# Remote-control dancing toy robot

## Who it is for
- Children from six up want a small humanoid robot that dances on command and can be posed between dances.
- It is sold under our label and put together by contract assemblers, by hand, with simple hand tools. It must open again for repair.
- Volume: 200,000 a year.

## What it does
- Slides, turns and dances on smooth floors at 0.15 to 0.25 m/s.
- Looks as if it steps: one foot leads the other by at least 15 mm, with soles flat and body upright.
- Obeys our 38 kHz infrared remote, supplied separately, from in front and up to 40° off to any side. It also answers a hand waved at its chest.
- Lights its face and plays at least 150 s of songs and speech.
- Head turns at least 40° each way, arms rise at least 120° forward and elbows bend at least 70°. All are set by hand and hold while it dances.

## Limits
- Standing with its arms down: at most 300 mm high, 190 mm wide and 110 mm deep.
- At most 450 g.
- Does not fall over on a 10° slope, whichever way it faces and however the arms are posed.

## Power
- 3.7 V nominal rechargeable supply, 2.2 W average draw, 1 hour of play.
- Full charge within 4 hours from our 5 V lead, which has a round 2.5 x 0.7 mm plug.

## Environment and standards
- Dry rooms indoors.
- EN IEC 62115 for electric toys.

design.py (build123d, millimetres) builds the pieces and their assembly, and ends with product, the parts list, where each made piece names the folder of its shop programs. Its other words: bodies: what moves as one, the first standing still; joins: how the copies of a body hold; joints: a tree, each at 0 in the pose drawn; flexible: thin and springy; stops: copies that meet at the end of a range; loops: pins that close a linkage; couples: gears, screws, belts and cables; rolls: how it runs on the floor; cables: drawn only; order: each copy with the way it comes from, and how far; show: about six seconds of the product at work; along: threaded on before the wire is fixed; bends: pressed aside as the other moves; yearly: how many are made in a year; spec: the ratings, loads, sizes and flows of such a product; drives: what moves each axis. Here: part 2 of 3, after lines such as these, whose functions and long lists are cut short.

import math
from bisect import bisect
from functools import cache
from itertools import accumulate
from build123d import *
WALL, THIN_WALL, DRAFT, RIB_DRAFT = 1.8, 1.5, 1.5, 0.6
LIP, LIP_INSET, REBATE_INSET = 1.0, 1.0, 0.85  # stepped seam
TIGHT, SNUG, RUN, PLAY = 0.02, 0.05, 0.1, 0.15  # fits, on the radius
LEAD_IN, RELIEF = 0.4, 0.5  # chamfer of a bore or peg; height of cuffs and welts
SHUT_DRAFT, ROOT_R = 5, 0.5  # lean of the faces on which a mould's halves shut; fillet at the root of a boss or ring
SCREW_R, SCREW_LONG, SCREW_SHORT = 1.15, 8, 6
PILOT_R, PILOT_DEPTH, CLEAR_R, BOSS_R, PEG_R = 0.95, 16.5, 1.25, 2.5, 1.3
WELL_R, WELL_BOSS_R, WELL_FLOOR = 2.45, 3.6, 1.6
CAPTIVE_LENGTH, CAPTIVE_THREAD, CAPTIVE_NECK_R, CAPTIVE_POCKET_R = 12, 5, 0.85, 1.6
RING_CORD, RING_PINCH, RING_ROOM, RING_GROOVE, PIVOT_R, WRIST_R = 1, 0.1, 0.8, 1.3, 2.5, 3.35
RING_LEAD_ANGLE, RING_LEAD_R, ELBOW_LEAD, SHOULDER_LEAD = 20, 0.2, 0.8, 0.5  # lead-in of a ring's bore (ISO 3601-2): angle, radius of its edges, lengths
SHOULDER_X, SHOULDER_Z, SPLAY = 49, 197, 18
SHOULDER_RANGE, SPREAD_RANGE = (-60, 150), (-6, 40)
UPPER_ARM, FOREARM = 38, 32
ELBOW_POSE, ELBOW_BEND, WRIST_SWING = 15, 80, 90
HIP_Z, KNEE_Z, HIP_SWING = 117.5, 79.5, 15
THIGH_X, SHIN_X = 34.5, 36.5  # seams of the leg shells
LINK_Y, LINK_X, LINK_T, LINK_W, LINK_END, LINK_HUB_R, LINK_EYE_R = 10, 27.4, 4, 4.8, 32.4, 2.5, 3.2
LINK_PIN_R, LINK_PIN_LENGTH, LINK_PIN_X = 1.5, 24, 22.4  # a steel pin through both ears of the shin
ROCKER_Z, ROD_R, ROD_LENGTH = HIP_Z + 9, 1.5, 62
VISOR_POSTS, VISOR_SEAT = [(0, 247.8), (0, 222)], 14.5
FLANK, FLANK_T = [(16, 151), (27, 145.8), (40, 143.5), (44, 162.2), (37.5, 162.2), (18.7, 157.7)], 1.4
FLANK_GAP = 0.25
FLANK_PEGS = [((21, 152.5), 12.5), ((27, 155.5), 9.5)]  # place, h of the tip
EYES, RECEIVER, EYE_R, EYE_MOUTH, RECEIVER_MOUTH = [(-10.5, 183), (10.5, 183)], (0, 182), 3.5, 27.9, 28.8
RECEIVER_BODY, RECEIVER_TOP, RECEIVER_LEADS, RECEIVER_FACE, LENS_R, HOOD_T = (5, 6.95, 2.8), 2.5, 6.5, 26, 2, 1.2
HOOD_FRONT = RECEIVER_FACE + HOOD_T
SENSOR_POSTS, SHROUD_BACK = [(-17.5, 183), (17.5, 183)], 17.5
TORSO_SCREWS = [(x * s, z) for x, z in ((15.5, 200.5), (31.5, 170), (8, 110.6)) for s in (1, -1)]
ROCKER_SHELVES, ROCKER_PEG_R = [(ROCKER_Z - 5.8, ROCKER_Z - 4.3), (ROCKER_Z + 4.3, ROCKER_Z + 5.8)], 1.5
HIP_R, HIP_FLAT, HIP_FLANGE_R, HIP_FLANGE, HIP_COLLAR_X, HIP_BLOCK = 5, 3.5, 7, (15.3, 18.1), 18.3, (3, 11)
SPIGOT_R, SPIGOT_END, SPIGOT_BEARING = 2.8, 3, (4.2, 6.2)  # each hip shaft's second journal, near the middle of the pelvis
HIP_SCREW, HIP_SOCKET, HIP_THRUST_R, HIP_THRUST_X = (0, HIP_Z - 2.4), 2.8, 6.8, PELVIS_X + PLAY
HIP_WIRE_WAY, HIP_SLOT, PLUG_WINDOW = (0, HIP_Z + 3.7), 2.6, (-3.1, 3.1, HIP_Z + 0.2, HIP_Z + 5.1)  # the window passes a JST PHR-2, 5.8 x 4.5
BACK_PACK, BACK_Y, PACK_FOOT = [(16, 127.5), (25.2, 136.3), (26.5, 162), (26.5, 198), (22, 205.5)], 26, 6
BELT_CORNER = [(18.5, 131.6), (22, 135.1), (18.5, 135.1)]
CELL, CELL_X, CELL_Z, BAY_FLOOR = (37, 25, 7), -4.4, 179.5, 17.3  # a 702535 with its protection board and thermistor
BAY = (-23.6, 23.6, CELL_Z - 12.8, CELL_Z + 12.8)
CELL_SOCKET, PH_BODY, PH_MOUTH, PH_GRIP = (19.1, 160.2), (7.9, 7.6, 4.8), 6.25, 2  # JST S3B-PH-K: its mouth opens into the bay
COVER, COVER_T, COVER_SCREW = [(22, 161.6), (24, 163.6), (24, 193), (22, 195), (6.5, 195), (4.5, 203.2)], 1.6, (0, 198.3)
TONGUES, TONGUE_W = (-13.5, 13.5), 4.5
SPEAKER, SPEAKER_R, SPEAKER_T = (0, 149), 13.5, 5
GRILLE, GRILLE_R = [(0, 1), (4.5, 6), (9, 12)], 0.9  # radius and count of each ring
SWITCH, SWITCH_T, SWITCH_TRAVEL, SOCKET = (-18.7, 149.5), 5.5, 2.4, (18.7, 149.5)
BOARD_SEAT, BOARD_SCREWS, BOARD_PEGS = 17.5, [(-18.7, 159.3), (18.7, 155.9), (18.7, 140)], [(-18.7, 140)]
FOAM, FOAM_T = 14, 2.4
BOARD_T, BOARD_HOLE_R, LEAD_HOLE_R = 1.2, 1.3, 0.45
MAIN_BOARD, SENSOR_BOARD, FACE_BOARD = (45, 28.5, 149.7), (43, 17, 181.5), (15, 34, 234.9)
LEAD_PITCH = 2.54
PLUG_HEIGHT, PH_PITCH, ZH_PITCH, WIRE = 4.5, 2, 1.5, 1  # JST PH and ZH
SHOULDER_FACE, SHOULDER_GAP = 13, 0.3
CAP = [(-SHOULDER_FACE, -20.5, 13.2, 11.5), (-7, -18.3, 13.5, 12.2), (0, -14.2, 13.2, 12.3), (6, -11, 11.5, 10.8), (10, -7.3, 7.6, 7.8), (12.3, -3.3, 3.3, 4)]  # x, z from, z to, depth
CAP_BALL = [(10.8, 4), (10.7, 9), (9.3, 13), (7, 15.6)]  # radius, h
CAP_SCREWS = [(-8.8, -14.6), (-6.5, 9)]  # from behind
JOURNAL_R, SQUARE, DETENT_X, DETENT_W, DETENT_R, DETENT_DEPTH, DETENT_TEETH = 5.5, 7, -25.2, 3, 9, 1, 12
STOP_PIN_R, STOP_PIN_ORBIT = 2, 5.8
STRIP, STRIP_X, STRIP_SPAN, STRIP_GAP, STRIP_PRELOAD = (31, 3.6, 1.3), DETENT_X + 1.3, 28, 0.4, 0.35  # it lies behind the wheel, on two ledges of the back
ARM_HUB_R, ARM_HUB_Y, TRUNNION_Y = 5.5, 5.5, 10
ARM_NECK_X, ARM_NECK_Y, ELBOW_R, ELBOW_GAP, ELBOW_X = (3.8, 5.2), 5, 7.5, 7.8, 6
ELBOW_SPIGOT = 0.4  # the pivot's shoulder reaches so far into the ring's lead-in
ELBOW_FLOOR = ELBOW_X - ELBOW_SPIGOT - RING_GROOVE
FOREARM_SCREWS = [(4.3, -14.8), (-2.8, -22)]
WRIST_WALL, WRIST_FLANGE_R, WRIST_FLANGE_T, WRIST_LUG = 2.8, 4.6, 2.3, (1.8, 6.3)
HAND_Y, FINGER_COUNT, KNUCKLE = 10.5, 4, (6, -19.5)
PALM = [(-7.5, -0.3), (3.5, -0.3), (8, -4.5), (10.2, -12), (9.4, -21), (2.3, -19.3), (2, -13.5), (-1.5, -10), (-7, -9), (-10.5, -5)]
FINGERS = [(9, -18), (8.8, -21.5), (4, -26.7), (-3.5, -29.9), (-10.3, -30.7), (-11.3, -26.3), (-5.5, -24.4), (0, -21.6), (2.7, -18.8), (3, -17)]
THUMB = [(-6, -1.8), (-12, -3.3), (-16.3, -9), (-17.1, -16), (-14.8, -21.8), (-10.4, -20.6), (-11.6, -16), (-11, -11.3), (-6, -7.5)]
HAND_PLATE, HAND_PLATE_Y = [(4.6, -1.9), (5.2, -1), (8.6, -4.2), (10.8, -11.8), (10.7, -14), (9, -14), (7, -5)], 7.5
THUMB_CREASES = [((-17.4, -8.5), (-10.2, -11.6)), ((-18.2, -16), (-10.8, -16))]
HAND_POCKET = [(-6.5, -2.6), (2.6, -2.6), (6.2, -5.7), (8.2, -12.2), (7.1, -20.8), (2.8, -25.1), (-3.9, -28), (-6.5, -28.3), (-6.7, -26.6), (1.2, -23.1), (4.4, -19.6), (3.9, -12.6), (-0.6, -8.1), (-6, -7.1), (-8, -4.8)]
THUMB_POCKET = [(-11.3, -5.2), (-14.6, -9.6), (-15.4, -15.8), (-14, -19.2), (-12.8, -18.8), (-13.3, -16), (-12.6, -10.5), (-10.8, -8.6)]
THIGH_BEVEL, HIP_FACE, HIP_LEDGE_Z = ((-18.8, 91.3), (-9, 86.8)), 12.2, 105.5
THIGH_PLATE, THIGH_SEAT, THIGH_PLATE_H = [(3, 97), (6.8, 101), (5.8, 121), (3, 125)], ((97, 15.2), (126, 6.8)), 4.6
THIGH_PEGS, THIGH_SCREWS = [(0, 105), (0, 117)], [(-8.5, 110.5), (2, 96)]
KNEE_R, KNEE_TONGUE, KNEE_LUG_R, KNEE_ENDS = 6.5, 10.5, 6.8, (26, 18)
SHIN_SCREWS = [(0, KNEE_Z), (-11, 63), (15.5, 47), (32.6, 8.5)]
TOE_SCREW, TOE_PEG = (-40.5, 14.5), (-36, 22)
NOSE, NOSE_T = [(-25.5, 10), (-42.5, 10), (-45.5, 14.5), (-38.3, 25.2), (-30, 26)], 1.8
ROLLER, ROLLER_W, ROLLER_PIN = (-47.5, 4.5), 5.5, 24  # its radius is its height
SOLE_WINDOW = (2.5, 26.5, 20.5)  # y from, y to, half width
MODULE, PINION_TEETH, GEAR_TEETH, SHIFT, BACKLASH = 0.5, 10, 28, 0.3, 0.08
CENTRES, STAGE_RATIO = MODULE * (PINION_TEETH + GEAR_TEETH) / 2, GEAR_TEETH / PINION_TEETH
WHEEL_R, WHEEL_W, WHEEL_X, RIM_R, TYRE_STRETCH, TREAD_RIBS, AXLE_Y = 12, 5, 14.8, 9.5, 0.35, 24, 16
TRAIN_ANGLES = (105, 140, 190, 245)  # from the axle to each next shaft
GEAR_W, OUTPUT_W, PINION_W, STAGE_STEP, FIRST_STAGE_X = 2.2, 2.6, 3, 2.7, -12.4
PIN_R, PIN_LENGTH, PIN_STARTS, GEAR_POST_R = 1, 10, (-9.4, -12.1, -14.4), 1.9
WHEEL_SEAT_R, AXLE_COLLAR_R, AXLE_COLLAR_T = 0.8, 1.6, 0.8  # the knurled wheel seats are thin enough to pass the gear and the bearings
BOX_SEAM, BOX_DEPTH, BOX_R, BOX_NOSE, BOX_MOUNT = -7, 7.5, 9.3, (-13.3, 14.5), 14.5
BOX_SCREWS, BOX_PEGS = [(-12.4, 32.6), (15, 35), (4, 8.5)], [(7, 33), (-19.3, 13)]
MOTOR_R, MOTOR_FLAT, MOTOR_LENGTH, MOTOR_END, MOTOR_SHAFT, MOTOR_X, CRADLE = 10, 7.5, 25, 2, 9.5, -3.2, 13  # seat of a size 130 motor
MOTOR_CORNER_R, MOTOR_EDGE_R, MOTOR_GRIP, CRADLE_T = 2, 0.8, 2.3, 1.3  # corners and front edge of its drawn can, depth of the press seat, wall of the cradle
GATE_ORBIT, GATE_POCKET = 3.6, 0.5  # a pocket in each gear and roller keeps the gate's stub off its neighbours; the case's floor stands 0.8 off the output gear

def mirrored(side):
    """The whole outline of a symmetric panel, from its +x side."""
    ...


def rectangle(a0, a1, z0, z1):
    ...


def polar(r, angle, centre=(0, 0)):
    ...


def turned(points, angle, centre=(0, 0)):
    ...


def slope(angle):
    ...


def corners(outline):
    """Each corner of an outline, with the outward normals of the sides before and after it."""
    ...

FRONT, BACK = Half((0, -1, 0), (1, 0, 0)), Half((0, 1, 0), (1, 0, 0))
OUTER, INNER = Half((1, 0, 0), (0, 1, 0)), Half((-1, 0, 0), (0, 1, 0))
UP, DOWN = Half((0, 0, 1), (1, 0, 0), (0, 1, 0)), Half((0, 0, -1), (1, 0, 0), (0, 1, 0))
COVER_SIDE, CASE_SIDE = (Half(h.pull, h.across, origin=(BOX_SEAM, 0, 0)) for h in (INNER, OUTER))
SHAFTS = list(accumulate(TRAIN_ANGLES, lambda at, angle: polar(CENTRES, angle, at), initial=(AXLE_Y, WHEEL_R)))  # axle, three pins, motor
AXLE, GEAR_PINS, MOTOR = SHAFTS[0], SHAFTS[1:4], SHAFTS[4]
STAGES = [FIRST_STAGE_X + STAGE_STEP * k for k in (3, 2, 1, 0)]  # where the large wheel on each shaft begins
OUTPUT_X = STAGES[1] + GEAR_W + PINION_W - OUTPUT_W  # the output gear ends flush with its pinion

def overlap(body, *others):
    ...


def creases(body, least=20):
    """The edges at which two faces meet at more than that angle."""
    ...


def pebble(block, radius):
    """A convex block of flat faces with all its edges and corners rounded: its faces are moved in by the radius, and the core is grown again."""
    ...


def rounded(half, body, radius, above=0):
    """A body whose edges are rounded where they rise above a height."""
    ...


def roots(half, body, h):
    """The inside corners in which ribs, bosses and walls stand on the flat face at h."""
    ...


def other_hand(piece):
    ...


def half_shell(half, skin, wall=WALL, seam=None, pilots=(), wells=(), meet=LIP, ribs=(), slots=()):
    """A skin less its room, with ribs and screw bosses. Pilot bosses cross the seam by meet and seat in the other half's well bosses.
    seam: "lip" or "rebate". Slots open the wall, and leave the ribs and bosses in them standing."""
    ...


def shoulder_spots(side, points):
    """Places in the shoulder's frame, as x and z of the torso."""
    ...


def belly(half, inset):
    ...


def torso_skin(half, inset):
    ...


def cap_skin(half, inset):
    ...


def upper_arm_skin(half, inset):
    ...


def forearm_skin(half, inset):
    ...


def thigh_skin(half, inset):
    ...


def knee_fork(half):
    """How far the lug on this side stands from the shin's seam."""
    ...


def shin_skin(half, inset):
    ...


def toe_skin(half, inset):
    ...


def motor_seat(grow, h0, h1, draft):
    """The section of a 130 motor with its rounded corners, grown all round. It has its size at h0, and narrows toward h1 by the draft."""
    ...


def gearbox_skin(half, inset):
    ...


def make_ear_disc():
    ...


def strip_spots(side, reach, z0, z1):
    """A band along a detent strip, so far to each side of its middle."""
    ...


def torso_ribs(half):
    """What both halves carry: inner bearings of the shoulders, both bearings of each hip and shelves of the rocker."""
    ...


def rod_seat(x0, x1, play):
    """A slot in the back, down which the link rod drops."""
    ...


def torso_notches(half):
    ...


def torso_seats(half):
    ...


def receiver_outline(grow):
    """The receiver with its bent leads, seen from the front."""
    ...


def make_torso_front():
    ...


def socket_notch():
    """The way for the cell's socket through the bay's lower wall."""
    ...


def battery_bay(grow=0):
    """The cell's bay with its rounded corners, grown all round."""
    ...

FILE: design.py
def bay_cove(way):
    """The fillet between the bay's upper or lower wall and the inside of the back."""
    inside, r, reach = BACK_Y - WALL, WALL / 2, BAY[1] - 2.5
    wall = CELL_Z + way * (BAY[3] - CELL_Z + THIN_WALL + (inside - BAY_FLOOR + THIN_WALL) * slope(1))
    with BuildPart() as cove:
        with BuildSketch(Plane.YZ):
            with Locations((inside, wall)):
                Rectangle(2 * r - 0.2, 2 * r - 0.2)
            with Locations((inside - r + SNUG, wall + way * (r - SNUG))):
                Circle(r, mode=Mode.SUBTRACT)
        extrude(amount=reach, both=True)
    return cove.part


def captive_pocket(grow=0):
    """The room in which the cover screw's thread lies free."""
    return BACK.post(COVER_SCREW, CAPTIVE_POCKET_R + grow, BACK_Y + COVER_T + CAPTIVE_THREAD - CAPTIVE_LENGTH - 0.1 - grow, BACK_Y + 1, -RIB_DRAFT)


def make_torso_back():
    stop = STOP_PIN_R + TIGHT - STOP_PIN_ORBIT * math.cos(math.radians((SHOULDER_RANGE[1] - SHOULDER_RANGE[0]) / 2))
    inside, foot_, cell_end, screw_tip, ledge = BACK_Y - WALL, COVER[0][1], CELL_X + CELL[0] / 2, BACK_Y + COVER_T - CAPTIVE_LENGTH, DETENT_R + STRIP_GAP + STRIP[2]
    ribs = [*torso_ribs(BACK), *(BACK.boss(p, BOSS_R, BOARD_SEAT) for p in BOARD_SCREWS), *(BACK.boss(p, 2.1, BOARD_SEAT) for p in BOARD_PEGS), BACK.boss(COVER_SCREW, CAPTIVE_POCKET_R + 1.2, screw_tip - 0.5),
            battery_bay(THIN_WALL), bay_cove(1), bay_cove(-1), BACK.boss(SPEAKER, SPEAKER_R + 1.3, inside - 2.3)]
    holes = [BACK.post(polar(r, 360 * k / count, SPEAKER), GRILLE_R, inside - 1, BACK_Y + 1) for r, count in GRILLE for k in range(count)]
    holes += [BACK.prism(rectangle(x - TONGUE_W / 2 - PLAY, x + TONGUE_W / 2 + PLAY, foot_ - 0.1, foot_ + 3), inside - 0.5, BACK_Y + 1, 0) for x in TONGUES]
    holes += [BACK.prism([(SWITCH[0], SWITCH[1] + z) for z in (-1.8, 1.8)], inside - 1, BACK_Y + 1, 0, radius=1.6), BACK.post(SOCKET, 2.4, inside - 1, BACK_Y + 1)]
    holes += [captive_pocket(), BACK.post(COVER_SCREW, PILOT_R - SNUG, screw_tip - 1, BACK_Y), *(BACK.pilot(p, BOARD_SEAT - 1, inside) for p in BOARD_SCREWS)]
    for s in (1, -1):
        ribs.append(BACK.rib(shoulder_spots(s, rectangle(DETENT_X - 2.4, DETENT_X - 0.8, -7.6, 7.6)), stop))
        ribs += [BACK.rib(strip_spots(s, 0.8, way * STRIP_SPAN / 2, way * end), ledge - 3) for way, end in ((1, 20), (-1, 18))]  # ledges of the detent strip, tied to the wall and a screw's well
        holes += [BACK.prism(strip_spots(s, 1.2, way * (STRIP_SPAN / 2 - 1), way * (STRIP[0] / 2 + PLAY)), ledge, ledge - 3.5, -5) for way in (1, -1)]
        holes.append(rod_seat(s * SPIGOT_END, s * (SPIGOT_BEARING[1] + 1), 0.2))
    with BuildPart() as part:
        add(half_shell(BACK, torso_skin, seam="rebate", wells=TORSO_SCREWS, ribs=ribs, slots=[BACK.prism([(s * x, z) for x, z in BELT_CORNER], 7, -3, -DRAFT) for s in (1, -1)]))
        hip_ribs = ShapeList(e for e in creases(part.part) if abs((e @ 0.5).X) < SPIGOT_BEARING[1] + 1 and HIP_Z - 3 < (e @ 0.5).Z < ROCKER_Z and e.length > 5)
        fillet([e for e in hip_ribs if e.is_interior], WALL / 2)  # inside corners of the hips' inner bearings and the shelf on them
        add([BACK.post(p, BOARD_HOLE_R - 0.1, BOARD_SEAT - BOARD_T - 0.6, BOARD_SEAT + 0.5) for p in BOARD_PEGS])
        add([*torso_notches(BACK), *torso_seats(BACK)], mode=Mode.SUBTRACT)
        add([battery_bay(), BACK.post(SPEAKER, SPEAKER_R + 0.1, inside - 3, inside)], mode=Mode.SUBTRACT)
        add(BACK.prism(rectangle(cell_end + 0.4, cell_end + 1.8, CELL_Z - 2.5, BAY[3] + 0.6), BAY_FLOOR - 0.3, BACK_Y - 2, 1))  # keeps the cell off its plug and leads
        add([*holes, socket_notch()], mode=Mode.SUBTRACT)
    return part.part


@cache
def make_flank_plate_left():
    with BuildPart() as part:
        add(overlap(belly(FRONT, -FLANK_GAP - FLANK_T), FRONT.prism(FLANK, 0, 30, RIB_DRAFT)))
        with BuildPart(mode=Mode.SUBTRACT):
            add(belly(FRONT, -FLANK_GAP))
            add([FRONT.post(p, PEG_R, h, 25) for p, h in FLANK_PEGS], mode=Mode.SUBTRACT)
    return part.part


def make_flank_plate_right():
    return other_hand(make_flank_plate_left())


def make_battery_cover():
    foot_, under, top = COVER[0][1], BACK_Y - WALL - SNUG, BACK_Y + COVER_T
    with BuildPart() as part:
        add(BACK.pad(mirrored(COVER), [(BACK_Y, 0), (top - 0.7, 0.03), (top, 0.7)]))
        for x in TONGUES:
            with BuildSketch(Plane.YZ.offset(x)):
                Polygon((BACK_Y + 0.5, foot_), (under, foot_), (under, foot_ - 1.4), (under - 1.2, foot_ - 1.4), (under - 1.2, foot_ + 1.1), (BACK_Y + 0.5, foot_ + 1.25), align=None)
            extrude(amount=TONGUE_W / 2, both=True)
        add([BACK.prism([(-9, z), (9, z)], BACK_Y + 1, top + 0.4, 10, radius=0.8) for z in (186, 188.5, 191)])  # finger grip
        add(BACK.dome(COVER_SCREW, [(4, top - 0.6), (3.9, top + 0.3), (3.2, top + 1.9)]))  # collar round the screw's head
        add([BACK.post(COVER_SCREW, PILOT_R, BACK_Y - 1, top + 1), BACK.post(COVER_SCREW, WELL_R, top, top + 3, -DRAFT)], mode=Mode.SUBTRACT)
    return part.part


def eye_bar(grow):
    """The dark bar that links the three windows."""
    z = (EYES[0][1] + RECEIVER[1]) / 2
    return rectangle(EYES[0][0] + EYE_R - 0.6, EYES[1][0] - EYE_R + 0.6, z - 0.6 - grow, z + 0.6 + grow)


def receiver_pocket(grow=0):
    """The room in the hood, with its rounded corners."""
    return pebble(FRONT.prism(receiver_outline(0.35 + grow), RECEIVER_FACE + RUN + grow, SHROUD_BACK - 2, -RIB_DRAFT), HOOD_T / 2 + grow)


def make_sensor_shroud():
    """Two tubes for the emitters, and a hood that keeps their light off the receiver."""
    with BuildPart() as part:
        add(FRONT.prism(SENSOR_POSTS, SHROUD_BACK, SHROUD_BACK + THIN_WALL, radius=4.6))
        add([*(FRONT.post(p, EYE_R, EYE_MOUTH, SHROUD_BACK + 1, -RIB_DRAFT) for p in EYES), FRONT.post(RECEIVER, EYE_R, RECEIVER_MOUTH, HOOD_FRONT - 1, -RIB_DRAFT)])
        add([rounded(FRONT, FRONT.prism(receiver_outline(HOOD_T + 0.25), HOOD_FRONT, SHROUD_BACK, -RIB_DRAFT), 1.5 * HOOD_T, SHROUD_BACK + 1), FRONT.prism(eye_bar(0), EYE_MOUTH, SHROUD_BACK + 1, -RIB_DRAFT)])
        fillet(roots(FRONT, part.part, SHROUD_BACK + THIN_WALL), ROOT_R)
        for p in EYES:  # seats of 5 mm lamps
            add([FRONT.post(p, 2.62, SHROUD_BACK, 32, RIB_DRAFT), FRONT.post(p, 3.05, SHROUD_BACK - 1, SHROUD_BACK + 1.05)], mode=Mode.SUBTRACT)
        add(receiver_pocket(), mode=Mode.SUBTRACT)
        add(FRONT.dome(RECEIVER, [(LENS_R + PLAY, RECEIVER_FACE), (LENS_R + PLAY, HOOD_FRONT - 0.2), (EYE_R - 0.65, RECEIVER_MOUTH + 0.1)]), mode=Mode.SUBTRACT)
        add([FRONT.post(p, CLEAR_R, SHROUD_BACK - 1, SHROUD_BACK + 2) for p in SENSOR_POSTS], mode=Mode.SUBTRACT)
    return part.part


def make_foam_pad():
    with BuildPart() as part:
        with BuildSketch():
            RectangleRounded(FOAM, FOAM, 3)
        extrude(amount=FOAM_T)
    return part.part


def make_detent_strip():
    length, width, thick = STRIP
    nose = STRIP_GAP + DETENT_DEPTH + STRIP_PRELOAD
    with BuildPart() as part:
        with BuildSketch():
            with Locations((0, -thick / 2)):
                Rectangle(length, thick)
            Polygon((-1.9, 0), (1.9, 0), (0.25, nose), (-0.25, nose), align=None)
        extrude(amount=width / 2, both=True)
    return part.part


def make_rocker_sleeve():
    reach = ROCKER_SHELVES[1][0] - ROCKER_Z - 0.3
    with BuildPart() as part:
        with BuildSketch(Plane.XY):
            Polygon((-7, 0), (7, 0), (7, ROD_R + 1.3), (-7, ROD_R + 1.3), align=None)
        revolve(axis=Axis.X)
        Cylinder(2.4, 2 * reach)
        Cylinder(ROCKER_PEG_R, 2 * reach + 4.4)
        Cylinder(ROD_R - TIGHT, 20, rotation=(0, 90, 0), mode=Mode.SUBTRACT)
    return part.part


def steel_pin(r, length):
    with BuildPart() as part:
        Cylinder(r, length, align=(Align.CENTER, Align.CENTER, Align.MIN))
        chamfer(part.edges().filter_by(GeomType.CIRCLE), 0.2)
    return part.part


def make_pelvis_rod():
    return steel_pin(ROD_R, ROD_LENGTH)


# Arms


def make_shoulder_wheel():
    """Detent wheel, journal, driving square and flange on the x axis. Its pin stops the arm at both ends."""
    face, pitch = -SHOULDER_FACE, 360 / DETENT_TEETH
    pin = polar(STOP_PIN_ORBIT, 180 + sum(SHOULDER_RANGE) / 2)
    teeth = [polar(r, pitch * (k + share)) for k in range(DETENT_TEETH) for r, share in ((DETENT_R - DETENT_DEPTH, -0.06), (DETENT_R - DETENT_DEPTH, 0.06), (DETENT_R, 0.35), (DETENT_R, 0.65))]
    with BuildPart() as part:
        with BuildSketch(Plane.YZ.offset(DETENT_X)):
            Polygon(*teeth, align=None)
        extrude(amount=DETENT_W)
        add(OUTER.post(pin, STOP_PIN_R, DETENT_X - 2.6, DETENT_X))
        with BuildSketch(Plane.XY):
            Polygon((DETENT_X + 1, 0), (face - 0.05, 0), (face - 0.15, JOURNAL_R), (DETENT_X + 1, JOURNAL_R), align=None)
            Polygon((face + THIN_WALL + 0.15, 0), (face + 2 * THIN_WALL + 0.3, 0), (face + 2 * THIN_WALL + 0.2, 6.5), (face + THIN_WALL + 0.25, 6.5), align=None)
        revolve(axis=Axis.X)
        with BuildSketch(Plane.YZ.offset(face - 1)):
            Rectangle(SQUARE, SQUARE, rotation=45)
        extrude(amount=THIN_WALL + 2)
        add(OUTER.post((0, 0), 2.3, face + THIN_WALL + 0.3, DETENT_X - 1, -2), mode=Mode.SUBTRACT)
    return part.part


def cap_notches(half):
    """The seat of the driving square, and the slot whose ends stop the arm's sideways swing."""
    ends = [turned([(x, -6), (x, -45)], angle) for x, angle in zip((-ARM_NECK_X[0], ARM_NECK_X[1]), SPREAD_RANGE)]
    return [OUTER.prism([polar(SQUARE / math.sqrt(2) + SNUG, 90 * k) for k in range(4)], -45, 2.5 - SHOULDER_FACE, 0),
            half.prism([*ends[0], (35, -50), *ends[1][::-1]], ARM_NECK_Y + 0.25, -3, -3)]


def trunnion_bore(half):
    return half.post((0, 0), PIVOT_R + PLAY, ARM_HUB_Y, CAP_BALL[-1][1] - 2, RIB_DRAFT)


@cache
def make_shoulder_cap_base_left():
    low, high = CAP_SCREWS
    ties = [FRONT.rib([low, (-SHOULDER_FACE, low[1]), (-SHOULDER_FACE, CAP[0][1])], 0.4, radius=1.8), FRONT.rib([high, (high[0], CAP[0][2])], 0.4, radius=0.7)]
    with BuildPart() as part:
        add(half_shell(FRONT, cap_skin, THIN_WALL, pilots=CAP_SCREWS, ribs=[FRONT.boss((0, 0), PIVOT_R + 2, ARM_HUB_Y + PLAY), *ties]))
        add([*cap_notches(FRONT), trunnion_bore(FRONT), FRONT.ring_seat((0, 0), PIVOT_R + RING_ROOM, ARM_HUB_Y + PLAY, ARM_HUB_Y + PLAY + RING_GROOVE, SHOULDER_LEAD)], mode=Mode.SUBTRACT)
    return part.part


@cache
def make_shoulder_cap_cover_left():
    with BuildPart() as part:
        add(half_shell(BACK, cap_skin, THIN_WALL, wells=CAP_SCREWS, ribs=[BACK.boss((0, 0), PIVOT_R + 1.4, ARM_HUB_Y + PLAY)]))
        add([*cap_notches(BACK), trunnion_bore(BACK)], mode=Mode.SUBTRACT)
    return part.part


def make_shoulder_cap_base_right():
    return other_hand(make_shoulder_cap_base_left())


def make_shoulder_cap_cover_right():
    return other_hand(make_shoulder_cap_cover_left())


def elbow_fork(half):
    """The gap under the elbow's lug. Its sides follow the lug and lean out, since the mould's halves shut on them."""
    floor, top = ELBOW_GAP - UPPER_ARM, ELBOW_X + 0.1
    sides = half.prism([(0, -UPPER_ARM), (0, 3.5 - UPPER_ARM)], top, -3, -SHUT_DRAFT, radius=ELBOW_R + 0.4)
    return [overlap(sides, half.prism(rectangle(-35, 35, -75, floor + 0.2), top + 1, -4, -RIB_DRAFT)), half.prism(rectangle(-4.6, 4.6, floor - 3, floor + 2.7), 9.4, -3, -DRAFT)]


def make_upper_arm_inner():
    return half_shell(INNER, upper_arm_skin, THIN_WALL, wells=[(0, -UPPER_ARM)], slots=elbow_fork(INNER))


def make_upper_arm_outer():
    """The elbow's pivot has a lead-in for the friction ring, and a stepped shoulder that shuts the ring's groove and keeps it on its seat."""
    pivot = (0, -UPPER_ARM)
    shoulder = [OUTER.boss(pivot, PIVOT_R + RING_CORD, ELBOW_X + 0.1), OUTER.boss(pivot, PIVOT_R + RING_ROOM - PLAY, ELBOW_X - ELBOW_SPIGOT)]
    with BuildPart() as part:
        add(half_shell(OUTER, upper_arm_skin, THIN_WALL, pilots=[pivot], ribs=shoulder, slots=elbow_fork(OUTER)))
        with BuildPart(mode=Mode.SUBTRACT):
            add(OUTER.post(pivot, BOSS_R + 0.5, -LIP - 0.1, 0.8 - LIP))
            add(OUTER.dome(pivot, [(BOSS_R - LEAD_IN, -LIP), (BOSS_R + 0.15, 0.9 - LIP)]), mode=Mode.SUBTRACT)
    return part.part


def wrist_notch(half):
    return [half.saddle((0, 0), 90, WRIST_R + PLAY, -FOREARM - 25, WRIST_WALL + 0.1 - FOREARM)]


def forearm_half(half, ribs, eye, **screws):
    """The end wall is doubled, to seat the wrist's friction ring."""
    with BuildPart() as part:
        add(half_shell(half, forearm_skin, THIN_WALL, ribs=[half.prism(rectangle(-12, 12, -FOREARM, WRIST_WALL - FOREARM), 0, 12, -RIB_DRAFT), *ribs], **screws))
        add([*wrist_notch(half), half.saddle((0, 0), 90, WRIST_R + RING_ROOM, WRIST_WALL - RING_CORD - 0.2 - FOREARM, WRIST_WALL + 0.15 - FOREARM), *eye], mode=Mode.SUBTRACT)
    return part.part


@cache
def make_forearm_inner_left():
    stops = [INNER.rib(rectangle(s * (WRIST_FLANGE_R + 0.3), s * 10, 1 - FOREARM, WRIST_WALL + WRIST_FLANGE_T + 0.3 - FOREARM), WRIST_LUG[0] + TIGHT) for s in (1, -1)]
    return forearm_half(INNER, stops, [INNER.post((0, 0), WELL_BOSS_R + PLAY + SNUG, 2, 8)], wells=FOREARM_SCREWS)


@cache
def make_forearm_outer_left():
    """The groove of the elbow's friction ring opens outward with a lead-in, so that the pivot pushes the ring on to its floor."""
    eye = [OUTER.post((0, 0), BOSS_R + PLAY + SNUG, 2, 8), OUTER.ring_seat((0, 0), PIVOT_R + RING_ROOM + SNUG, ELBOW_X, ELBOW_FLOOR, ELBOW_LEAD)]
    return forearm_half(OUTER, [OUTER.boss((0, 0), PIVOT_R + 2.2, ELBOW_FLOOR - 1.3)], eye, pilots=FOREARM_SCREWS)


def make_forearm_inner_right():
    return other_hand(make_forearm_inner_left())


def make_forearm_outer_right():
    return other_hand(make_forearm_outer_left())


@cache
def make_hand_left():
    width, flange = HAND_Y - 0.8, WRIST_WALL + 0.25
    top = flange + WRIST_FLANGE_T
    with BuildPart() as part:
        for half in (FRONT, BACK):
            add([half.pad(PALM, [(0, 0), (HAND_Y - 1.4, 0.16), (HAND_Y, 1.3)]), half.pad(FINGERS, [(0, 0), (width - 1, 0.15), (width, 1)])])
            add(half.pad(HAND_PLATE, [(0, 0), (HAND_PLATE_Y - 0.8, 0.12), (HAND_PLATE_Y, 0.45)]))
        add([FRONT.pad(THUMB, [(0, 0), (9, 0.16), (10, 1)]), FRONT.dome(KNUCKLE, [(2.7, width - 1), (2.5, HAND_Y + 0.4), (1.6, HAND_Y + 0.9)])])
        add([FRONT.prism(crease, 9.4, 10.5, -20, radius=0.25) for crease in THUMB_CREASES], mode=Mode.SUBTRACT)
        with BuildPart(mode=Mode.SUBTRACT):  # grooves between the fingers
            for k in range(1, FINGER_COUNT):
                y = width * (2 * k / FINGER_COUNT - 1)
                add(BACK.prism([(7.6, -20), (7.6, -40), (-8.8, -40), (-8.8, -28.3), (-3, -27)], y - 0.5, y + 0.5, 0))
            add(BACK.prism(FINGERS, -HAND_Y, HAND_Y, 0, 0.7), mode=Mode.SUBTRACT)
        add(FRONT.barrel((0, 0), 90, [(-1, 0), (-1, WRIST_R), (flange, WRIST_R), (flange + 0.05, WRIST_FLANGE_R), (top, WRIST_FLANGE_R), (top + 0.05, 0)]))
        add(FRONT.prism(rectangle(2, WRIST_LUG[1], flange + 0.1, top - 0.05), -WRIST_LUG[0], WRIST_LUG[0], 0))
        add([BACK.prism(HAND_POCKET, HAND_Y + 1, 2 - width, RIB_DRAFT), BACK.prism(THUMB_POCKET, 1, -8, RIB_DRAFT), UP.post((0, 0), 1.3, top + 1, -1, DRAFT)], mode=Mode.SUBTRACT)
    return part.part


def make_hand_right():
    return other_hand(make_hand_left())


# Legs


def thigh_notches(half):
    if half is INNER:  # for the leg link
        return [half.prism(rectangle(LINK_Y - LINK_W / 2 - 0.5, LINK_Y + LINK_W / 2 + 0.4, 50, KNEE_Z + 11), THIGH_X - LINK_X + LINK_T / 2 + 0.5, -3, -3)]
    return [half.prism(rectangle(-2.6, 2.6, 50, KNEE_Z - 3.2), 6.5, -3, -3)]  # for the motor's leads


def hip_tenon(half, grow, h0, h1, draft=0):
    """The hip shaft's end, with two flats that key it in the thigh."""
    return overlap(half.post((0, HIP_Z), HIP_R + grow, h0, h1, draft), half.prism(rectangle(-HIP_FLAT - grow, HIP_FLAT + grow, HIP_Z - 9, HIP_Z + 9), h0, h1, draft))


def knee_bore(half, boss_r):
    """The thigh's bearing on one of the shin's drafted screw bosses, with its lead-in."""
    r = boss_r + knee_fork(half) * slope(RIB_DRAFT) + RUN
    return [half.post((0, KNEE_Z), r, 5, 15), half.mouth((0, KNEE_Z), r, KNEE_TONGUE, -1, 0.3)]


@cache
def make_thigh_inner_left():
    """The link's hub shows in a curved slot, and the rocker's rod enters a slot with a flared mouth."""
    floor, swing = HIP_FACE - HIP_SOCKET, [polar(LINK_Y, a, (0, HIP_Z)) for a in (-HIP_SWING - 1, 0, HIP_SWING + 1)]
    rocker_slot, ribs = [(0, ROCKER_Z - 0.1), (0, ROCKER_Z + 0.5)], [INNER.boss((0, HIP_Z), HIP_R + 1.3, floor - WALL), INNER.prism(rectangle(*PLUG_WINDOW), floor - WALL, 40, -RIB_DRAFT, -1.1)]
    with BuildPart() as part:
        add(half_shell(INNER, thigh_skin, seam="rebate", wells=THIGH_SCREWS, ribs=ribs))
        add(INNER.post((0, HIP_Z), HIP_THRUST_R, HIP_FACE - 0.5, THIGH_X - HIP_THRUST_X, 10))
        add([*thigh_notches(INNER), hip_tenon(INNER, SNUG, floor, 20), *knee_bore(INNER, WELL_BOSS_R)], mode=Mode.SUBTRACT)
        add([INNER.prism(rectangle(*PLUG_WINDOW), 5, 20, 0), INNER.post(HIP_SCREW, CLEAR_R, 5, 20), INNER.prism(swing, 8, 20, 0, radius=LINK_HUB_R + 0.2)], mode=Mode.SUBTRACT)
        add(INNER.pad(rocker_slot, [(7, 0), (HIP_FACE - 0.6, 0), (HIP_FACE + 0.2, -0.6)], radius=ROD_R + 0.13), mode=Mode.SUBTRACT)
    return part.part


def seat_height(z):
    (z0, h0), (z1, h1) = THIGH_SEAT
    return h0 + (h1 - h0) * (z - z0) / (z1 - z0)


@cache
def make_thigh_outer_left():
    keeper, tip = rectangle(LINK_Y - 1.4, LINK_Y, HIP_Z - 2.8, HIP_Z + 2.8), LINK_END + 0.3 - THIGH_X  # keeps the link on its rod
    with BuildPart() as part:
        add(half_shell(OUTER, thigh_skin, seam="lip", pilots=THIGH_SCREWS, ribs=[OUTER.rib(keeper, tip), *(OUTER.boss(p, PEG_R + 1.2, seat_height(p[1]) - 4) for p in THIGH_PEGS)]))
        add(OUTER.rib(keeper, tip, 0.5))
        add([*thigh_notches(OUTER), *knee_bore(OUTER, BOSS_R + 0.01), *(OUTER.post(p, PEG_R + SNUG, 2, 20) for p in THIGH_PEGS)], mode=Mode.SUBTRACT)
    return part.part


def make_thigh_inner_right():
    return other_hand(make_thigh_inner_left())


def make_thigh_outer_right():
    return other_hand(make_thigh_outer_left())


def thigh_plate_body(inset):
    """The plate's sides lean in from its slanted seat, and are drafted along x."""
    wires = [Wire.make_polygon([OUTER.at(q.X, q.Y, seat_height(q.Y) + h) for q in (p - (m + n) * ((back + inset) / (1 + m.dot(n))) for p, m, n in corners(mirrored(THIGH_PLATE)))])
             for h, back in ((-inset, 0), (THIGH_PLATE_H - 1.6 - inset / 2, 0.5), (THIGH_PLATE_H - inset, 2 - inset / 2))]
    return Solid.make_loft(wires, ruled=True)


def make_thigh_plate():
    with BuildPart() as part:
        add(thigh_plate_body(0))
        add(thigh_plate_body(THIN_WALL), mode=Mode.SUBTRACT)
        add([OUTER.post(p, PEG_R, seat_height(p[1]) - 3.8, seat_height(p[1]) + THIGH_PLATE_H - 0.8) for p in THIGH_PEGS])
    return part.part


@cache
def make_hip_shaft_left():
    """Two journals, and a flange on the front side only: the leg slides into the open back, and the chest then locks it. The motor's leads are laid in the slot on top."""
    (face, back), hip, shoulder, end = HIP_FLANGE, (0, HIP_Z), HIP_THRUST_X - 0.1, THIGH_X - HIP_FACE + HIP_SOCKET
    slot = lambda z: rectangle(-HIP_SLOT / 2, HIP_SLOT / 2, z, HIP_Z + 9)
    with BuildPart() as part:
        add(OUTER.post(hip, HIP_FLANGE_R, face, back, RIB_DRAFT))
        split(bisect_by=FRONT.plane(0.3))
        add(OUTER.prism(rectangle(-HIP_BLOCK[1], 1 - HIP_R, HIP_Z - HIP_BLOCK[0], HIP_Z + HIP_BLOCK[0]), face, back, 0))
        add([OUTER.post(hip, HIP_R + SNUG, face, shoulder, 0.5), hip_tenon(OUTER, -TIGHT, shoulder, end - LEAD_IN), hip_tenon(OUTER, -TIGHT, end - LEAD_IN, end, 45)])
        add(OUTER.dome(hip, [(SPIGOT_R - LEAD_IN, SPIGOT_END), (SPIGOT_R - TIGHT, SPIGOT_END + LEAD_IN), (SPIGOT_R + 0.1, face)]))
        add([OUTER.prism(slot(HIP_WIRE_WAY[1] - 0.7), face - 0.5, end + 0.5, -RIB_DRAFT), OUTER.prism(slot(HIP_Z + 0.6), face + WALL, end + 0.5, -RIB_DRAFT, 0.1)], mode=Mode.SUBTRACT)
        add([OUTER.pilot(HIP_SCREW, end + 0.5, face + WALL), OUTER.post(hip, 1.3, SPIGOT_END - 0.5, face, RIB_DRAFT)], mode=Mode.SUBTRACT)
    return part.part


def make_hip_shaft_right():
    return other_hand(make_hip_shaft_left())


def make_leg_link():
    """Its hub reaches out through the thigh's wall and caps the link rod; its eye runs on the shin's steel pin."""
    back, face, cap = LINK_X - LINK_T / 2, THIGH_X - HIP_FACE, ROD_LENGTH / 2 + 0.2
    top, eye = (0, HIP_Z), (0, KNEE_Z)
    with BuildPart() as part:
        add([OUTER.prism(rectangle(-LINK_W / 2, LINK_W / 2, KNEE_Z, HIP_Z), back, back + LINK_T, RIB_DRAFT), OUTER.post(eye, LINK_EYE_R, back, back + LINK_T, RIB_DRAFT)])
        add([OUTER.post(top, LINK_HUB_R + 0.1, back, LINK_END, RIB_DRAFT), OUTER.post(top, LINK_HUB_R, back, face, RIB_DRAFT)])
        add([OUTER.post(top, ROD_R + SNUG, face - 1, cap), OUTER.mouth(top, ROD_R + SNUG, face)], mode=Mode.SUBTRACT)
        add([OUTER.post(eye, LINK_PIN_R + SNUG, back - 1, LINK_END), OUTER.mouth(eye, LINK_PIN_R + SNUG, back, size=0.3)], mode=Mode.SUBTRACT)
    return part.part


def shin_slots(half):
    y0, y1, width = SOLE_WINDOW
    return [half.prism(rectangle(-KNEE_LUG_R - 0.5, LINK_Y + 4.3, KNEE_Z - 7.6, KNEE_Z + 40), knee_fork(half), -3, -3), half.prism(rectangle(y0, y1, -30, 5.5), width, -3, -3)]


def shin_half(half, seam, link_post, **screws):
    keeper = half.rib([(MOTOR[0] + y, MOTOR[1] + 3.2) for y in (-3, 3)], MOTOR_X + MOTOR_LENGTH + MOTOR_END + 0.3, radius=0.7)  # keeps the motor in its cradle
    with BuildPart() as part:
        add(half_shell(half, shin_skin, seam=seam, ribs=[link_post, keeper, *(half.boss(p, PEG_R + 1.3, BOX_MOUNT + 0.1) for p in BOX_PEGS)], slots=shin_slots(half), **screws))
        add([*(half.post(p, PEG_R + 0.1, BOX_MOUNT, half.height(shin_skin(half, WALL), p) - 0.8, RIB_DRAFT) for p in BOX_PEGS),
             half.post(TOE_SCREW, BOSS_R + 0.1, -1, 3), half.post(TOE_PEG, PEG_R + SNUG, -1, 3)], mode=Mode.SUBTRACT)
    return part.part


@cache
def make_shin_inner_left():
    pin, shoulder = (LINK_Y, KNEE_Z), SHIN_X - LINK_X + LINK_T / 2 + 0.2
    with BuildPart() as part:
        add(shin_half(INNER, "rebate", INNER.boss(pin, LINK_PIN_R + 1.4, shoulder), wells=SHIN_SCREWS))
        add([INNER.post(pin, LINK_PIN_R + TIGHT, shoulder - 1, SHIN_X - LINK_PIN_X + 0.2), INNER.mouth(pin, LINK_PIN_R + TIGHT, shoulder)], mode=Mode.SUBTRACT)
    return part.part


@cache
def make_shin_outer_left():
    pin, tip = (LINK_Y, KNEE_Z), LINK_X + LINK_T / 2 + 0.2 - SHIN_X
    with BuildPart() as part:
        add(shin_half(OUTER, "lip", OUTER.boss(pin, LINK_PIN_R + 1.3, tip), pilots=SHIN_SCREWS))
        add(OUTER.boss(pin, LINK_PIN_R + 1.3, tip, 0.5))
        add([OUTER.post(pin, LINK_PIN_R + TIGHT, LINK_PIN_X + LINK_PIN_LENGTH - SHIN_X, tip - 1, -RIB_DRAFT), OUTER.mouth(pin, LINK_PIN_R + PLAY, tip)], mode=Mode.SUBTRACT)
    return part.part


def make_shin_inner_right():
    return other_hand(make_shin_inner_left())


def make_shin_outer_right():
    return other_hand(make_shin_outer_left())


def roller_notch(half):
    y, r = ROLLER
    return [half.prism(rectangle(y - r - 0.4, y + r + 0.4, -30, 2 * r), ROLLER_W / 2 + 0.3, -3, -SHUT_DRAFT)]

def toe_half(half, ribs, **screws):
    """Both halves close on the shin's nose, and carry the roller's pin."""
    with BuildPart() as part:
        add(half_shell(half, toe_skin, meet=NOSE_T, ribs=[half.boss(ROLLER, 2.1), *ribs], **screws))
        add([*roller_notch(half), half.post(ROLLER, PIN_R + TIGHT, ROLLER_PIN / 2 + 0.2, 0, -RIB_DRAFT)], mode=Mode.SUBTRACT)
    return part.part


@cache
def make_toe_cap_inner_left():
    with BuildPart() as part:
        add(toe_half(INNER, [INNER.boss(TOE_PEG, PEG_R + 1, NOSE_T + SNUG)], wells=[TOE_SCREW]))
        add([INNER.post(TOE_SCREW, WELL_BOSS_R + 0.5, -1, NOSE_T), INNER.post(TOE_PEG, PEG_R + SNUG, 0, 12.5, RIB_DRAFT)], mode=Mode.SUBTRACT)
    return part.part


@cache
def make_toe_cap_outer_left():
    with BuildPart() as part:
        add(toe_half(OUTER, [OUTER.boss(TOE_PEG, PEG_R + 0.6, NOSE_T + SNUG), OUTER.rib([TOE_SCREW, TOE_PEG], NOSE_T + 0.1, radius=0.6)], pilots=[TOE_SCREW]))
        add(OUTER.post(TOE_PEG, PEG_R + 0.03, NOSE_T + 1, -NOSE_T - 2.5, RIB_DRAFT))
    return part.part


def make_toe_cap_inner_right():
    return other_hand(make_toe_cap_inner_left())


def make_toe_cap_outer_right():
    return other_hand(make_toe_cap_outer_left())


def gate_pocket(half, orbit, h):
    return half.post((orbit, 0), 0.9, h - GATE_POCKET, h + 0.1, -10)


def make_toe_roller():
    r, w = ROLLER[1], ROLLER_W / 2
    with BuildPart() as part:
        with BuildSketch(Plane.XZ):
            Polygon((PIN_R + 0.1, -w), (r - 0.5, -w), (r - 0.05, 0.5 - w), (r, 0), (r - 0.05, w - 0.5), (r - 0.5, w), (PIN_R + 0.1, w), align=None)
        revolve(axis=Axis.Z)
        add(gate_pocket(UP, (r + PIN_R) / 2, w), mode=Mode.SUBTRACT)
    return part.part


# Wheel drive


def motor_socket():
    """The motor's press seat with its rounded floor, and the drafted way into it."""
    face = MOTOR_X - BOX_SEAM
    with BuildPart() as socket:
        add(motor_seat(-TIGHT, face, face + MOTOR_GRIP, 0))
        fillet(socket.faces().sort_by(Axis.X)[0].edges(), THIN_WALL / 2)
        add(motor_seat(-TIGHT, face + MOTOR_GRIP, 30, -RIB_DRAFT))
    return socket.part


def make_gearbox_case():
    depth, face, half = BOX_DEPTH, MOTOR_X - BOX_SEAM, CASE_SIDE
    tops = [OUTPUT_X + OUTPUT_W, *(x + GEAR_W + PINION_W for x in STAGES[1:])]
    posts = [half.post(p, GEAR_POST_R, x + 0.2 - BOX_SEAM, depth) for p, x in zip(SHAFTS, tops)]
    tie = half.rib([BOX_SCREWS[2], (BOX_SCREWS[2][0], 0)], 0.4, radius=2)
    with BuildPart() as part:
        add(half_shell(half, gearbox_skin, THIN_WALL, pilots=BOX_SCREWS, ribs=[*posts, tie, rounded(half, motor_seat(CRADLE_T, face - THIN_WALL, 20, -RIB_DRAFT), CRADLE_T)]))
        add([motor_seat(CRADLE_T, face + CRADLE, depth - THIN_WALL + 0.1, -RIB_DRAFT), half.boss(AXLE, PIN_R + 1.2, WHEEL_X - 0.3 - BOX_SEAM, depth - 0.5), half.boss(GEAR_PINS[0], 2.2, depth + 1.4, depth - 0.5)])
        for p in BOX_PEGS:
            add([half.boss(p, 1.9, BOX_MOUNT - BOX_SEAM, depth - 0.7), half.post(p, PEG_R, depth, BOX_MOUNT + 3 - BOX_SEAM)])
        fillet(roots(half, part.part, depth), ROOT_R)
        add([motor_socket(), half.post(MOTOR, 3.1, -1, face + 1), half.post(AXLE, PIN_R + 0.04, WHEEL_X - BOX_SEAM, -1, -RIB_DRAFT)], mode=Mode.SUBTRACT)
        add([half.post(p, PIN_R + TIGHT, -1, x + PIN_LENGTH - BOX_SEAM) for p, x in zip(GEAR_PINS, PIN_STARTS)], mode=Mode.SUBTRACT)
    return part.part


def make_gearbox_cover():
    depth, half = BOX_DEPTH, COVER_SIDE
    ends = [STAGES[1], *STAGES[1:]]  # the output gear's hub reaches as far as the third wheel
    with BuildPart() as part:
        add(half_shell(half, gearbox_skin, THIN_WALL, wells=BOX_SCREWS, ribs=[half.post(p, GEAR_POST_R - 0.02, BOX_SEAM - x + 0.2, depth, -RIB_DRAFT) for p, x in zip(SHAFTS, ends)]))
        add([half.boss(GEAR_PINS[2], 2.2, depth + 1.2, depth - 0.5), *(half.post(p, PEG_R, depth - 0.5, depth + 3) for p in BOX_PEGS)])
        add([half.post(AXLE, PIN_R + 0.06, -1, 10), *(half.post(p, PIN_R + SNUG, -1, BOX_SEAM - x + 0.2) for p, x in zip(GEAR_PINS, PIN_STARTS))], mode=Mode.SUBTRACT)
    return part.part


def gear_outline(teeth, shift):
    """Involute teeth of 20 degrees, the first on +x. The pinions' tips are shortened, lest they come to a point."""
    pitch, angle = MODULE * teeth / 2, math.radians(20)
    base, root, tip = pitch * math.cos(angle), pitch - MODULE * (1.25 - shift), pitch + MODULE * min(1 + shift, 1.22)
    involute = lambda r: math.tan(a := math.acos(min(base / r, 1))) - a
    width = lambda r: math.degrees((MODULE * (math.pi / 2 + 2 * shift * math.tan(angle)) - BACKLASH / 2) / 2 / pitch + involute(pitch) - involute(r))
    radii, edges = (base, (2 * base + tip) / 3, tip), []
    for k in range(teeth):
        rise, fall = ([polar(r, 360 * k / teeth + s * width(r)) for r in radii] for s in (-1, 1))
        start, end, following = (polar(root, 360 * i / teeth + s * width(base)) for i, s in ((k, -1), (k, 1), (k + 1, -1)))
        edges += [Edge.make_line(start, rise[0]), Edge.make_three_point_arc(*rise), Edge.make_line(rise[2], fall[2]), Edge.make_three_point_arc(*fall[::-1]), Edge.make_line(fall[0], end), Edge.make_line(end, following)]
    return Face(Wire(edges))


def make_pinion():
    with BuildPart() as part:
        extrude(gear_outline(PINION_TEETH, SHIFT), PINION_W, dir=(0, 0, 1))
        Hole(PIN_R - 0.04, 10)
    return part.part


def make_compound_gear():
    with BuildPart() as part:
        extrude(gear_outline(GEAR_TEETH, -SHIFT), GEAR_W, dir=(0, 0, 1))
        extrude(gear_outline(PINION_TEETH, SHIFT), GEAR_W + PINION_W, dir=(0, 0, 1))
        Hole(PIN_R + 0.04, 10)
        add(gate_pocket(DOWN, GATE_ORBIT, 0), mode=Mode.SUBTRACT)
    return part.part


def make_output_gear():
    """It is pressed on the axle's middle knurl, up to the collar that lies sunk in its face."""
    bore, floor = PIN_R - 0.01, OUTPUT_W - AXLE_COLLAR_T
    with BuildPart() as part:
        extrude(gear_outline(GEAR_TEETH, -SHIFT), OUTPUT_W, dir=(0, 0, 1))
        add(UP.post((0, 0), GEAR_POST_R, STAGES[1] - OUTPUT_X, 1))
        Hole(bore, 10)
        add([UP.post((0, 0), AXLE_COLLAR_R + RUN, floor, OUTPUT_W + 1), UP.mouth((0, 0), bore, floor, -1, 0.3), gate_pocket(UP, GATE_ORBIT, OUTPUT_W)], mode=Mode.SUBTRACT)
    return part.part


def axle_profile():
    """Radius and place along the axle: a wheel seat, the plain journals with the gear's collar between them, and the other seat."""
    end, collar = WHEEL_X + WHEEL_W, OUTPUT_X + OUTPUT_W
    seat = [(PIN_R, WHEEL_X - 0.2), (WHEEL_SEAT_R, WHEEL_X + 0.2), (WHEEL_SEAT_R, end - 0.2), (WHEEL_SEAT_R - 0.2, end), (0, end)]
    return [*((r, -x) for r, x in reversed(seat)), (PIN_R, collar - AXLE_COLLAR_T), (AXLE_COLLAR_R, collar - AXLE_COLLAR_T), (AXLE_COLLAR_R, collar), (PIN_R, collar), *seat]


def make_axle():
    with BuildPart() as part:
        with BuildSketch(Plane.XZ):
            Polygon(*axle_profile(), align=None)
        revolve(axis=Axis.Z)
    return part.part


def make_wheel():
    """Its blind bore bottoms on the axle's end, which sets the gap to the gearbox."""
    bore = WHEEL_SEAT_R - 0.03
    with BuildPart() as part:
        with BuildSketch(Plane.XZ):
            Polygon((bore, 0.3), (bore + 0.3, 0), (RIM_R + 0.8, 0), (RIM_R + 0.8, 0.9), (RIM_R + 0.03, 0.9), (RIM_R - 0.03, WHEEL_W), (RIM_R - 1.3, WHEEL_W), (RIM_R - 1.4, 1.4),
                    (2.4, 1.4), (2.3, WHEEL_W + 1.2), (0, WHEEL_W + 1.2), (0, WHEEL_W), (bore, WHEEL_W), align=None)
        revolve(axis=Axis.Z)
    return part.part


def make_tyre():
    with BuildPart() as part:
        with BuildSketch():
            Circle(WHEEL_R)
            Circle(RIM_R - TYRE_STRETCH, mode=Mode.SUBTRACT)
            with PolarLocations(WHEEL_R + 0.2, TREAD_RIBS, 180 / TREAD_RIBS):
                Circle(0.7, mode=Mode.SUBTRACT)
        extrude(amount=WHEEL_W - 0.9)
    return part.part


# Boards, bare. Each lies with its underside on z = 0; x is the robot's x.


def board_spots(board, spots, half):
    """Places of the robot's x and z on a board whose own z points along the half's pull."""
    return [(x, (z - board[2]) * -half.pull.Y) for x, z in spots]


def leads(spots, count, way, pitch=LEAD_PITCH):
    return [(x + way[0] * pitch * (k - (count - 1) / 2), z + way[1] * pitch * (k - (count - 1) / 2)) for x, z in spots for k in range(count)]


def bare_board(board, half, mounts, lead_holes):
    with BuildPart() as part:
        with BuildSketch():
            RectangleRounded(board[0], board[1], 2)
            with Locations(*board_spots(board, mounts, half)):
                Circle(BOARD_HOLE_R, mode=Mode.SUBTRACT)
            for spot in board_spots(board, lead_holes, half):
                with Locations(spot):
                    Circle(LEAD_HOLE_R, mode=Mode.SUBTRACT)
        extrude(amount=BOARD_T)
    return part.part


def make_main_board():
    return bare_board(MAIN_BOARD, FRONT, BOARD_SCREWS + BOARD_PEGS, leads([SWITCH], 3, (0, 1)) + leads([SOCKET], 2, (0, 1)) + leads([CELL_SOCKET], 3, (1, 0), PH_PITCH))


def make_sensor_board():
    return bare_board(SENSOR_BOARD, BACK, SENSOR_POSTS, leads(EYES, 2, (0, 1)) + leads([(RECEIVER[0], RECEIVER[1] - RECEIVER_LEADS)], 3, (1, 0)))


def make_face_board():
    return bare_board(FACE_BOARD, FRONT, VISOR_POSTS, [])


# Bought parts


def screw(length, shank=None):
    """A pan head with a cross recess. shank: its outline from the tip up, if it isn't a pointed, fully threaded one."""
    with BuildPart() as part:
        with BuildSketch(Plane.XZ):
            Polygon((0, -length), *(shank or [(0.25, -length), (SCREW_R, 1.84 - length), (SCREW_R, 0)]), (2.2, 0), (2.2, 1.1), (1.45, 1.9), (0, 1.9), align=None)
        revolve(axis=Axis.Z)
        with Locations((0, 0, 1.9)):
            Box(2.2, 0.5, 2, mode=Mode.SUBTRACT)
            Box(0.5, 2.2, 2, mode=Mode.SUBTRACT)
    return part.part


def make_cover_screw():
    tip, neck = -CAPTIVE_LENGTH, CAPTIVE_THREAD - CAPTIVE_LENGTH
    return screw(CAPTIVE_LENGTH, [(CAPTIVE_NECK_R, tip), (SCREW_R, tip + 0.6), (SCREW_R, neck), (CAPTIVE_NECK_R, neck), (CAPTIVE_NECK_R, 0)])


def o_ring(shaft_r):
    with BuildPart() as part:
        Torus(shaft_r - RING_PINCH + RING_CORD / 2, RING_CORD / 2)
    return part.part


def make_motor_case():
    with BuildPart() as part:
        with BuildSketch() as can:
            Circle(MOTOR_R)
            Rectangle(3 * MOTOR_R, 2 * MOTOR_FLAT, mode=Mode.INTERSECT)
            fillet(can.vertices(), MOTOR_CORNER_R)
        extrude(amount=-MOTOR_LENGTH)
        chamfer(part.faces().sort_by(Axis.Z)[0].edges(), 1.5)
        fillet(part.faces().sort_by(Axis.Z)[-1].edges(), MOTOR_EDGE_R)
        add([UP.post((0, 0), 3, 0, 1.6), DOWN.post((0, 0), 5, MOTOR_LENGTH, MOTOR_LENGTH + MOTOR_END)])
        add(UP.post((0, 0), PIN_R + 0.03, -20.1, 2), mode=Mode.SUBTRACT)
    return part.part


def make_motor_shaft():
    with BuildPart() as part:
        add(UP.post((0, 0), PIN_R, -20, MOTOR_SHAFT))
    return part.part


def make_capacitor():
    with BuildPart() as part:
        Cylinder(2, 1.8, align=(Align.CENTER, Align.CENTER, Align.MIN))
        add(UP.prism(rectangle(-4, 4, 1.2, 1.7), 0, 0.5, 0))
    return part.part


def make_cell():
    with BuildPart() as part:
        Box(*CELL, align=(Align.CENTER, Align.CENTER, Align.MIN))
        fillet(part.edges().filter_by(Axis.X), 1.5)
    return part.part


def make_speaker():
    with BuildPart() as part:
        with BuildSketch(Plane.XZ):
            Polygon((0, 0.8), (SPEAKER_R - 1.5, 0.8), (SPEAKER_R - 1.5, 0), (SPEAKER_R, 0), (SPEAKER_R, 2.2), (8, 3), (8, SPEAKER_T), (0, SPEAKER_T), align=None)
        revolve(axis=Axis.Z)
    return part.part


def lead_pins(*row):
    return [DOWN.post(p, 0.3, -0.5, BOARD_T + 1) for p in leads([(0, 0)], *row)]


def make_switch():
    with BuildPart() as part:
        Box(4, 9, SWITCH_T, align=(Align.CENTER, Align.CENTER, Align.MIN))
        add(lead_pins(3, (0, 1)))
        with Locations((0, 0, SWITCH_T)):
            Box(2.1, SWITCH_TRAVEL + 2.04, 4, mode=Mode.SUBTRACT)
    return part.part


def make_switch_knob():
    with BuildPart() as part:
        add(UP.prism(rectangle(-1, 1, -1, 1), SWITCH_T - 1.95, BACK_Y - BOARD_SEAT + 1.8, 0))
    return part.part


def plug_nose(grow):
    """What enters the mouth of a JST PH socket, and holds there by friction."""
    half = PH_BODY[0] / 2 - 0.5 + grow
    return UP.prism(rectangle(-half, half, PH_MOUTH - 4.85, PH_MOUTH), 0.65 - grow, PH_BODY[2] - 0.65 + grow, 0)


def make_cell_socket():
    width, length, height = PH_BODY
    with BuildPart() as part:
        add([UP.prism(rectangle(-width / 2, width / 2, PH_MOUTH - length, PH_MOUTH), 0, height, 0), *lead_pins(3, (1, 0), PH_PITCH)])
        add(plug_nose(0), mode=Mode.SUBTRACT)
    return part.part


def make_cell_plug():
    half = PH_BODY[0] / 2 - SNUG
    with BuildPart() as part:
        add([plug_nose(TIGHT), UP.prism(rectangle(-half, half, PH_MOUTH, PH_MOUTH + PH_GRIP), PLAY, PH_BODY[2] - PLAY, 0)])
    return part.part


def make_charge_socket():
    top = BACK_Y - BOARD_SEAT
    with BuildPart() as part:
        Box(5, 7, top - WALL - 0.2, align=(Align.CENTER, Align.CENTER, Align.MIN))
        add([UP.post((0, 0), 2.2, 1, top), *lead_pins(2, (0, 1))])
        add(UP.post((0, 0), 1.3, 1.5, top + 1), mode=Mode.SUBTRACT)
        add(UP.post((0, 0), 0.35, 1, top - 1))
    return part.part


def make_emitter():
    with BuildPart() as part:
        with BuildSketch(Plane.XZ):
            with BuildLine():
                Polyline((0, 8.6), (0, 0), (2.9, 0), (2.9, 1), (2.5, 1), (2.5, 6.1))
                RadiusArc((2.5, 6.1), (0, 8.6), -2.5)
            make_face()
        revolve(axis=Axis.Z)
        add(lead_pins(2, (0, 1)))
    return part.part


def make_receiver():
    """TSOP382, over the board at z = 0. Its leads leave the lower edge and are bent back to the board."""
    (width, length, thick), face = RECEIVER_BODY, RECEIVER_FACE - SHROUD_BACK
    bend = face - thick + 1.2
    with BuildPart() as part:
        add(UP.prism(rectangle(-width / 2, width / 2, RECEIVER_TOP - length, RECEIVER_TOP), face - thick, face, 0))
        with Locations((0, 0, face)):
            Sphere(LENS_R, arc_size1=0, align=(Align.CENTER, Align.CENTER, Align.MIN))
        for x, y in leads([(0, -RECEIVER_LEADS)], 3, (1, 0)):
            add([UP.post((x, y), 0.25, -BOARD_T - 1, bend), UP.prism(rectangle(x - 0.3, x + 0.3, y - 0.3, RECEIVER_TOP - length + 0.5), bend - 0.25, bend + 0.25, 0)])
    return part.part


# Places. The right side mirrors the left; pieces that both arms or legs share are turned about z instead.

SIDES = {"left": 1, "right": -1}
TURN = {1: Location(), -1: Rot(0, 0, 180)}
ARM = {s: Pos(s * SHOULDER_X, 0, SHOULDER_Z) * Rot(0, -s * SPLAY, 0) for s in (1, -1)}
FORE = {s: ARM[s] * Pos(0, 0, -UPPER_ARM) * Rot(-ELBOW_POSE, 0, 0) for s in (1, -1)}
WRIST = {s: FORE[s] * Pos(0, 0, -FOREARM) for s in (1, -1)}
THIGHS = {s: Pos(s * THIGH_X, 0, 0) for s in (1, -1)}
SHINS = {s: Pos(s * SHIN_X, 0, 0) for s in (1, -1)}
INWARD = {1: INNER, -1: OUTER}


def seated(half, spot, h, turn=0):
    """A part's place at height h, with its z along the pull."""
    return Location(Plane(half.at(*spot, h), x_dir=half.across, z_dir=half.pull)) * Rot(0, 0, turn)


def in_well(half, spot, meet=LIP):
    return seated(half, spot, meet + WELL_FLOOR)


def gear_turns():
    """The turn of each shaft, from the axle to the motor, at which the teeth are in mesh."""
    return list(accumulate(TRAIN_ANGLES, lambda turn, way: way + 180 + 180 / PINION_TEETH + (way - turn) * STAGE_RATIO, initial=0))


if __name__ == "__main__":
    long_screw, short_screw, gear_pin, roller_pin = screw(SCREW_LONG), screw(SCREW_SHORT), steel_pin(PIN_R, PIN_LENGTH), steel_pin(PIN_R, ROLLER_PIN)
    ear_disc, foam_pad, strip, rod, emitter = make_ear_disc(), make_foam_pad(), make_detent_strip(), make_pelvis_rod(), make_emitter()
    shoulder_wheel, upper_inner, upper_outer, pivot_ring = make_shoulder_wheel(), make_upper_arm_inner(), make_upper_arm_outer(), o_ring(PIVOT_R)
    thigh_plate, link, link_pin, roller = make_thigh_plate(), make_leg_link(), steel_pin(LINK_PIN_R, LINK_PIN_LENGTH), make_toe_roller()
    case, cover, motor_case, motor_shaft, capacitor = make_gearbox_case(), make_gearbox_cover(), make_motor_case(), make_motor_shaft(), make_capacitor()
    pinion, compound_gear, output_gear, axle, wheel, tyre = make_pinion(), make_compound_gear(), make_output_gear(), make_axle(), make_wheel(), make_tyre()
    both, turns = (1, -1), gear_turns()
    assembly = Compound(children=[
        Location() * make_torso_back(),  # Torso back-1
        Location() * make_torso_front(),  # Torso front-1
        Location() * make_flank_plate_left(),  # Flank plate left-1
        Location() * make_flank_plate_right(),  # Flank plate right-1
        Location() * make_battery_cover(),  # Battery cover-1
        Location() * make_sensor_shroud(),  # Sensor shroud-1
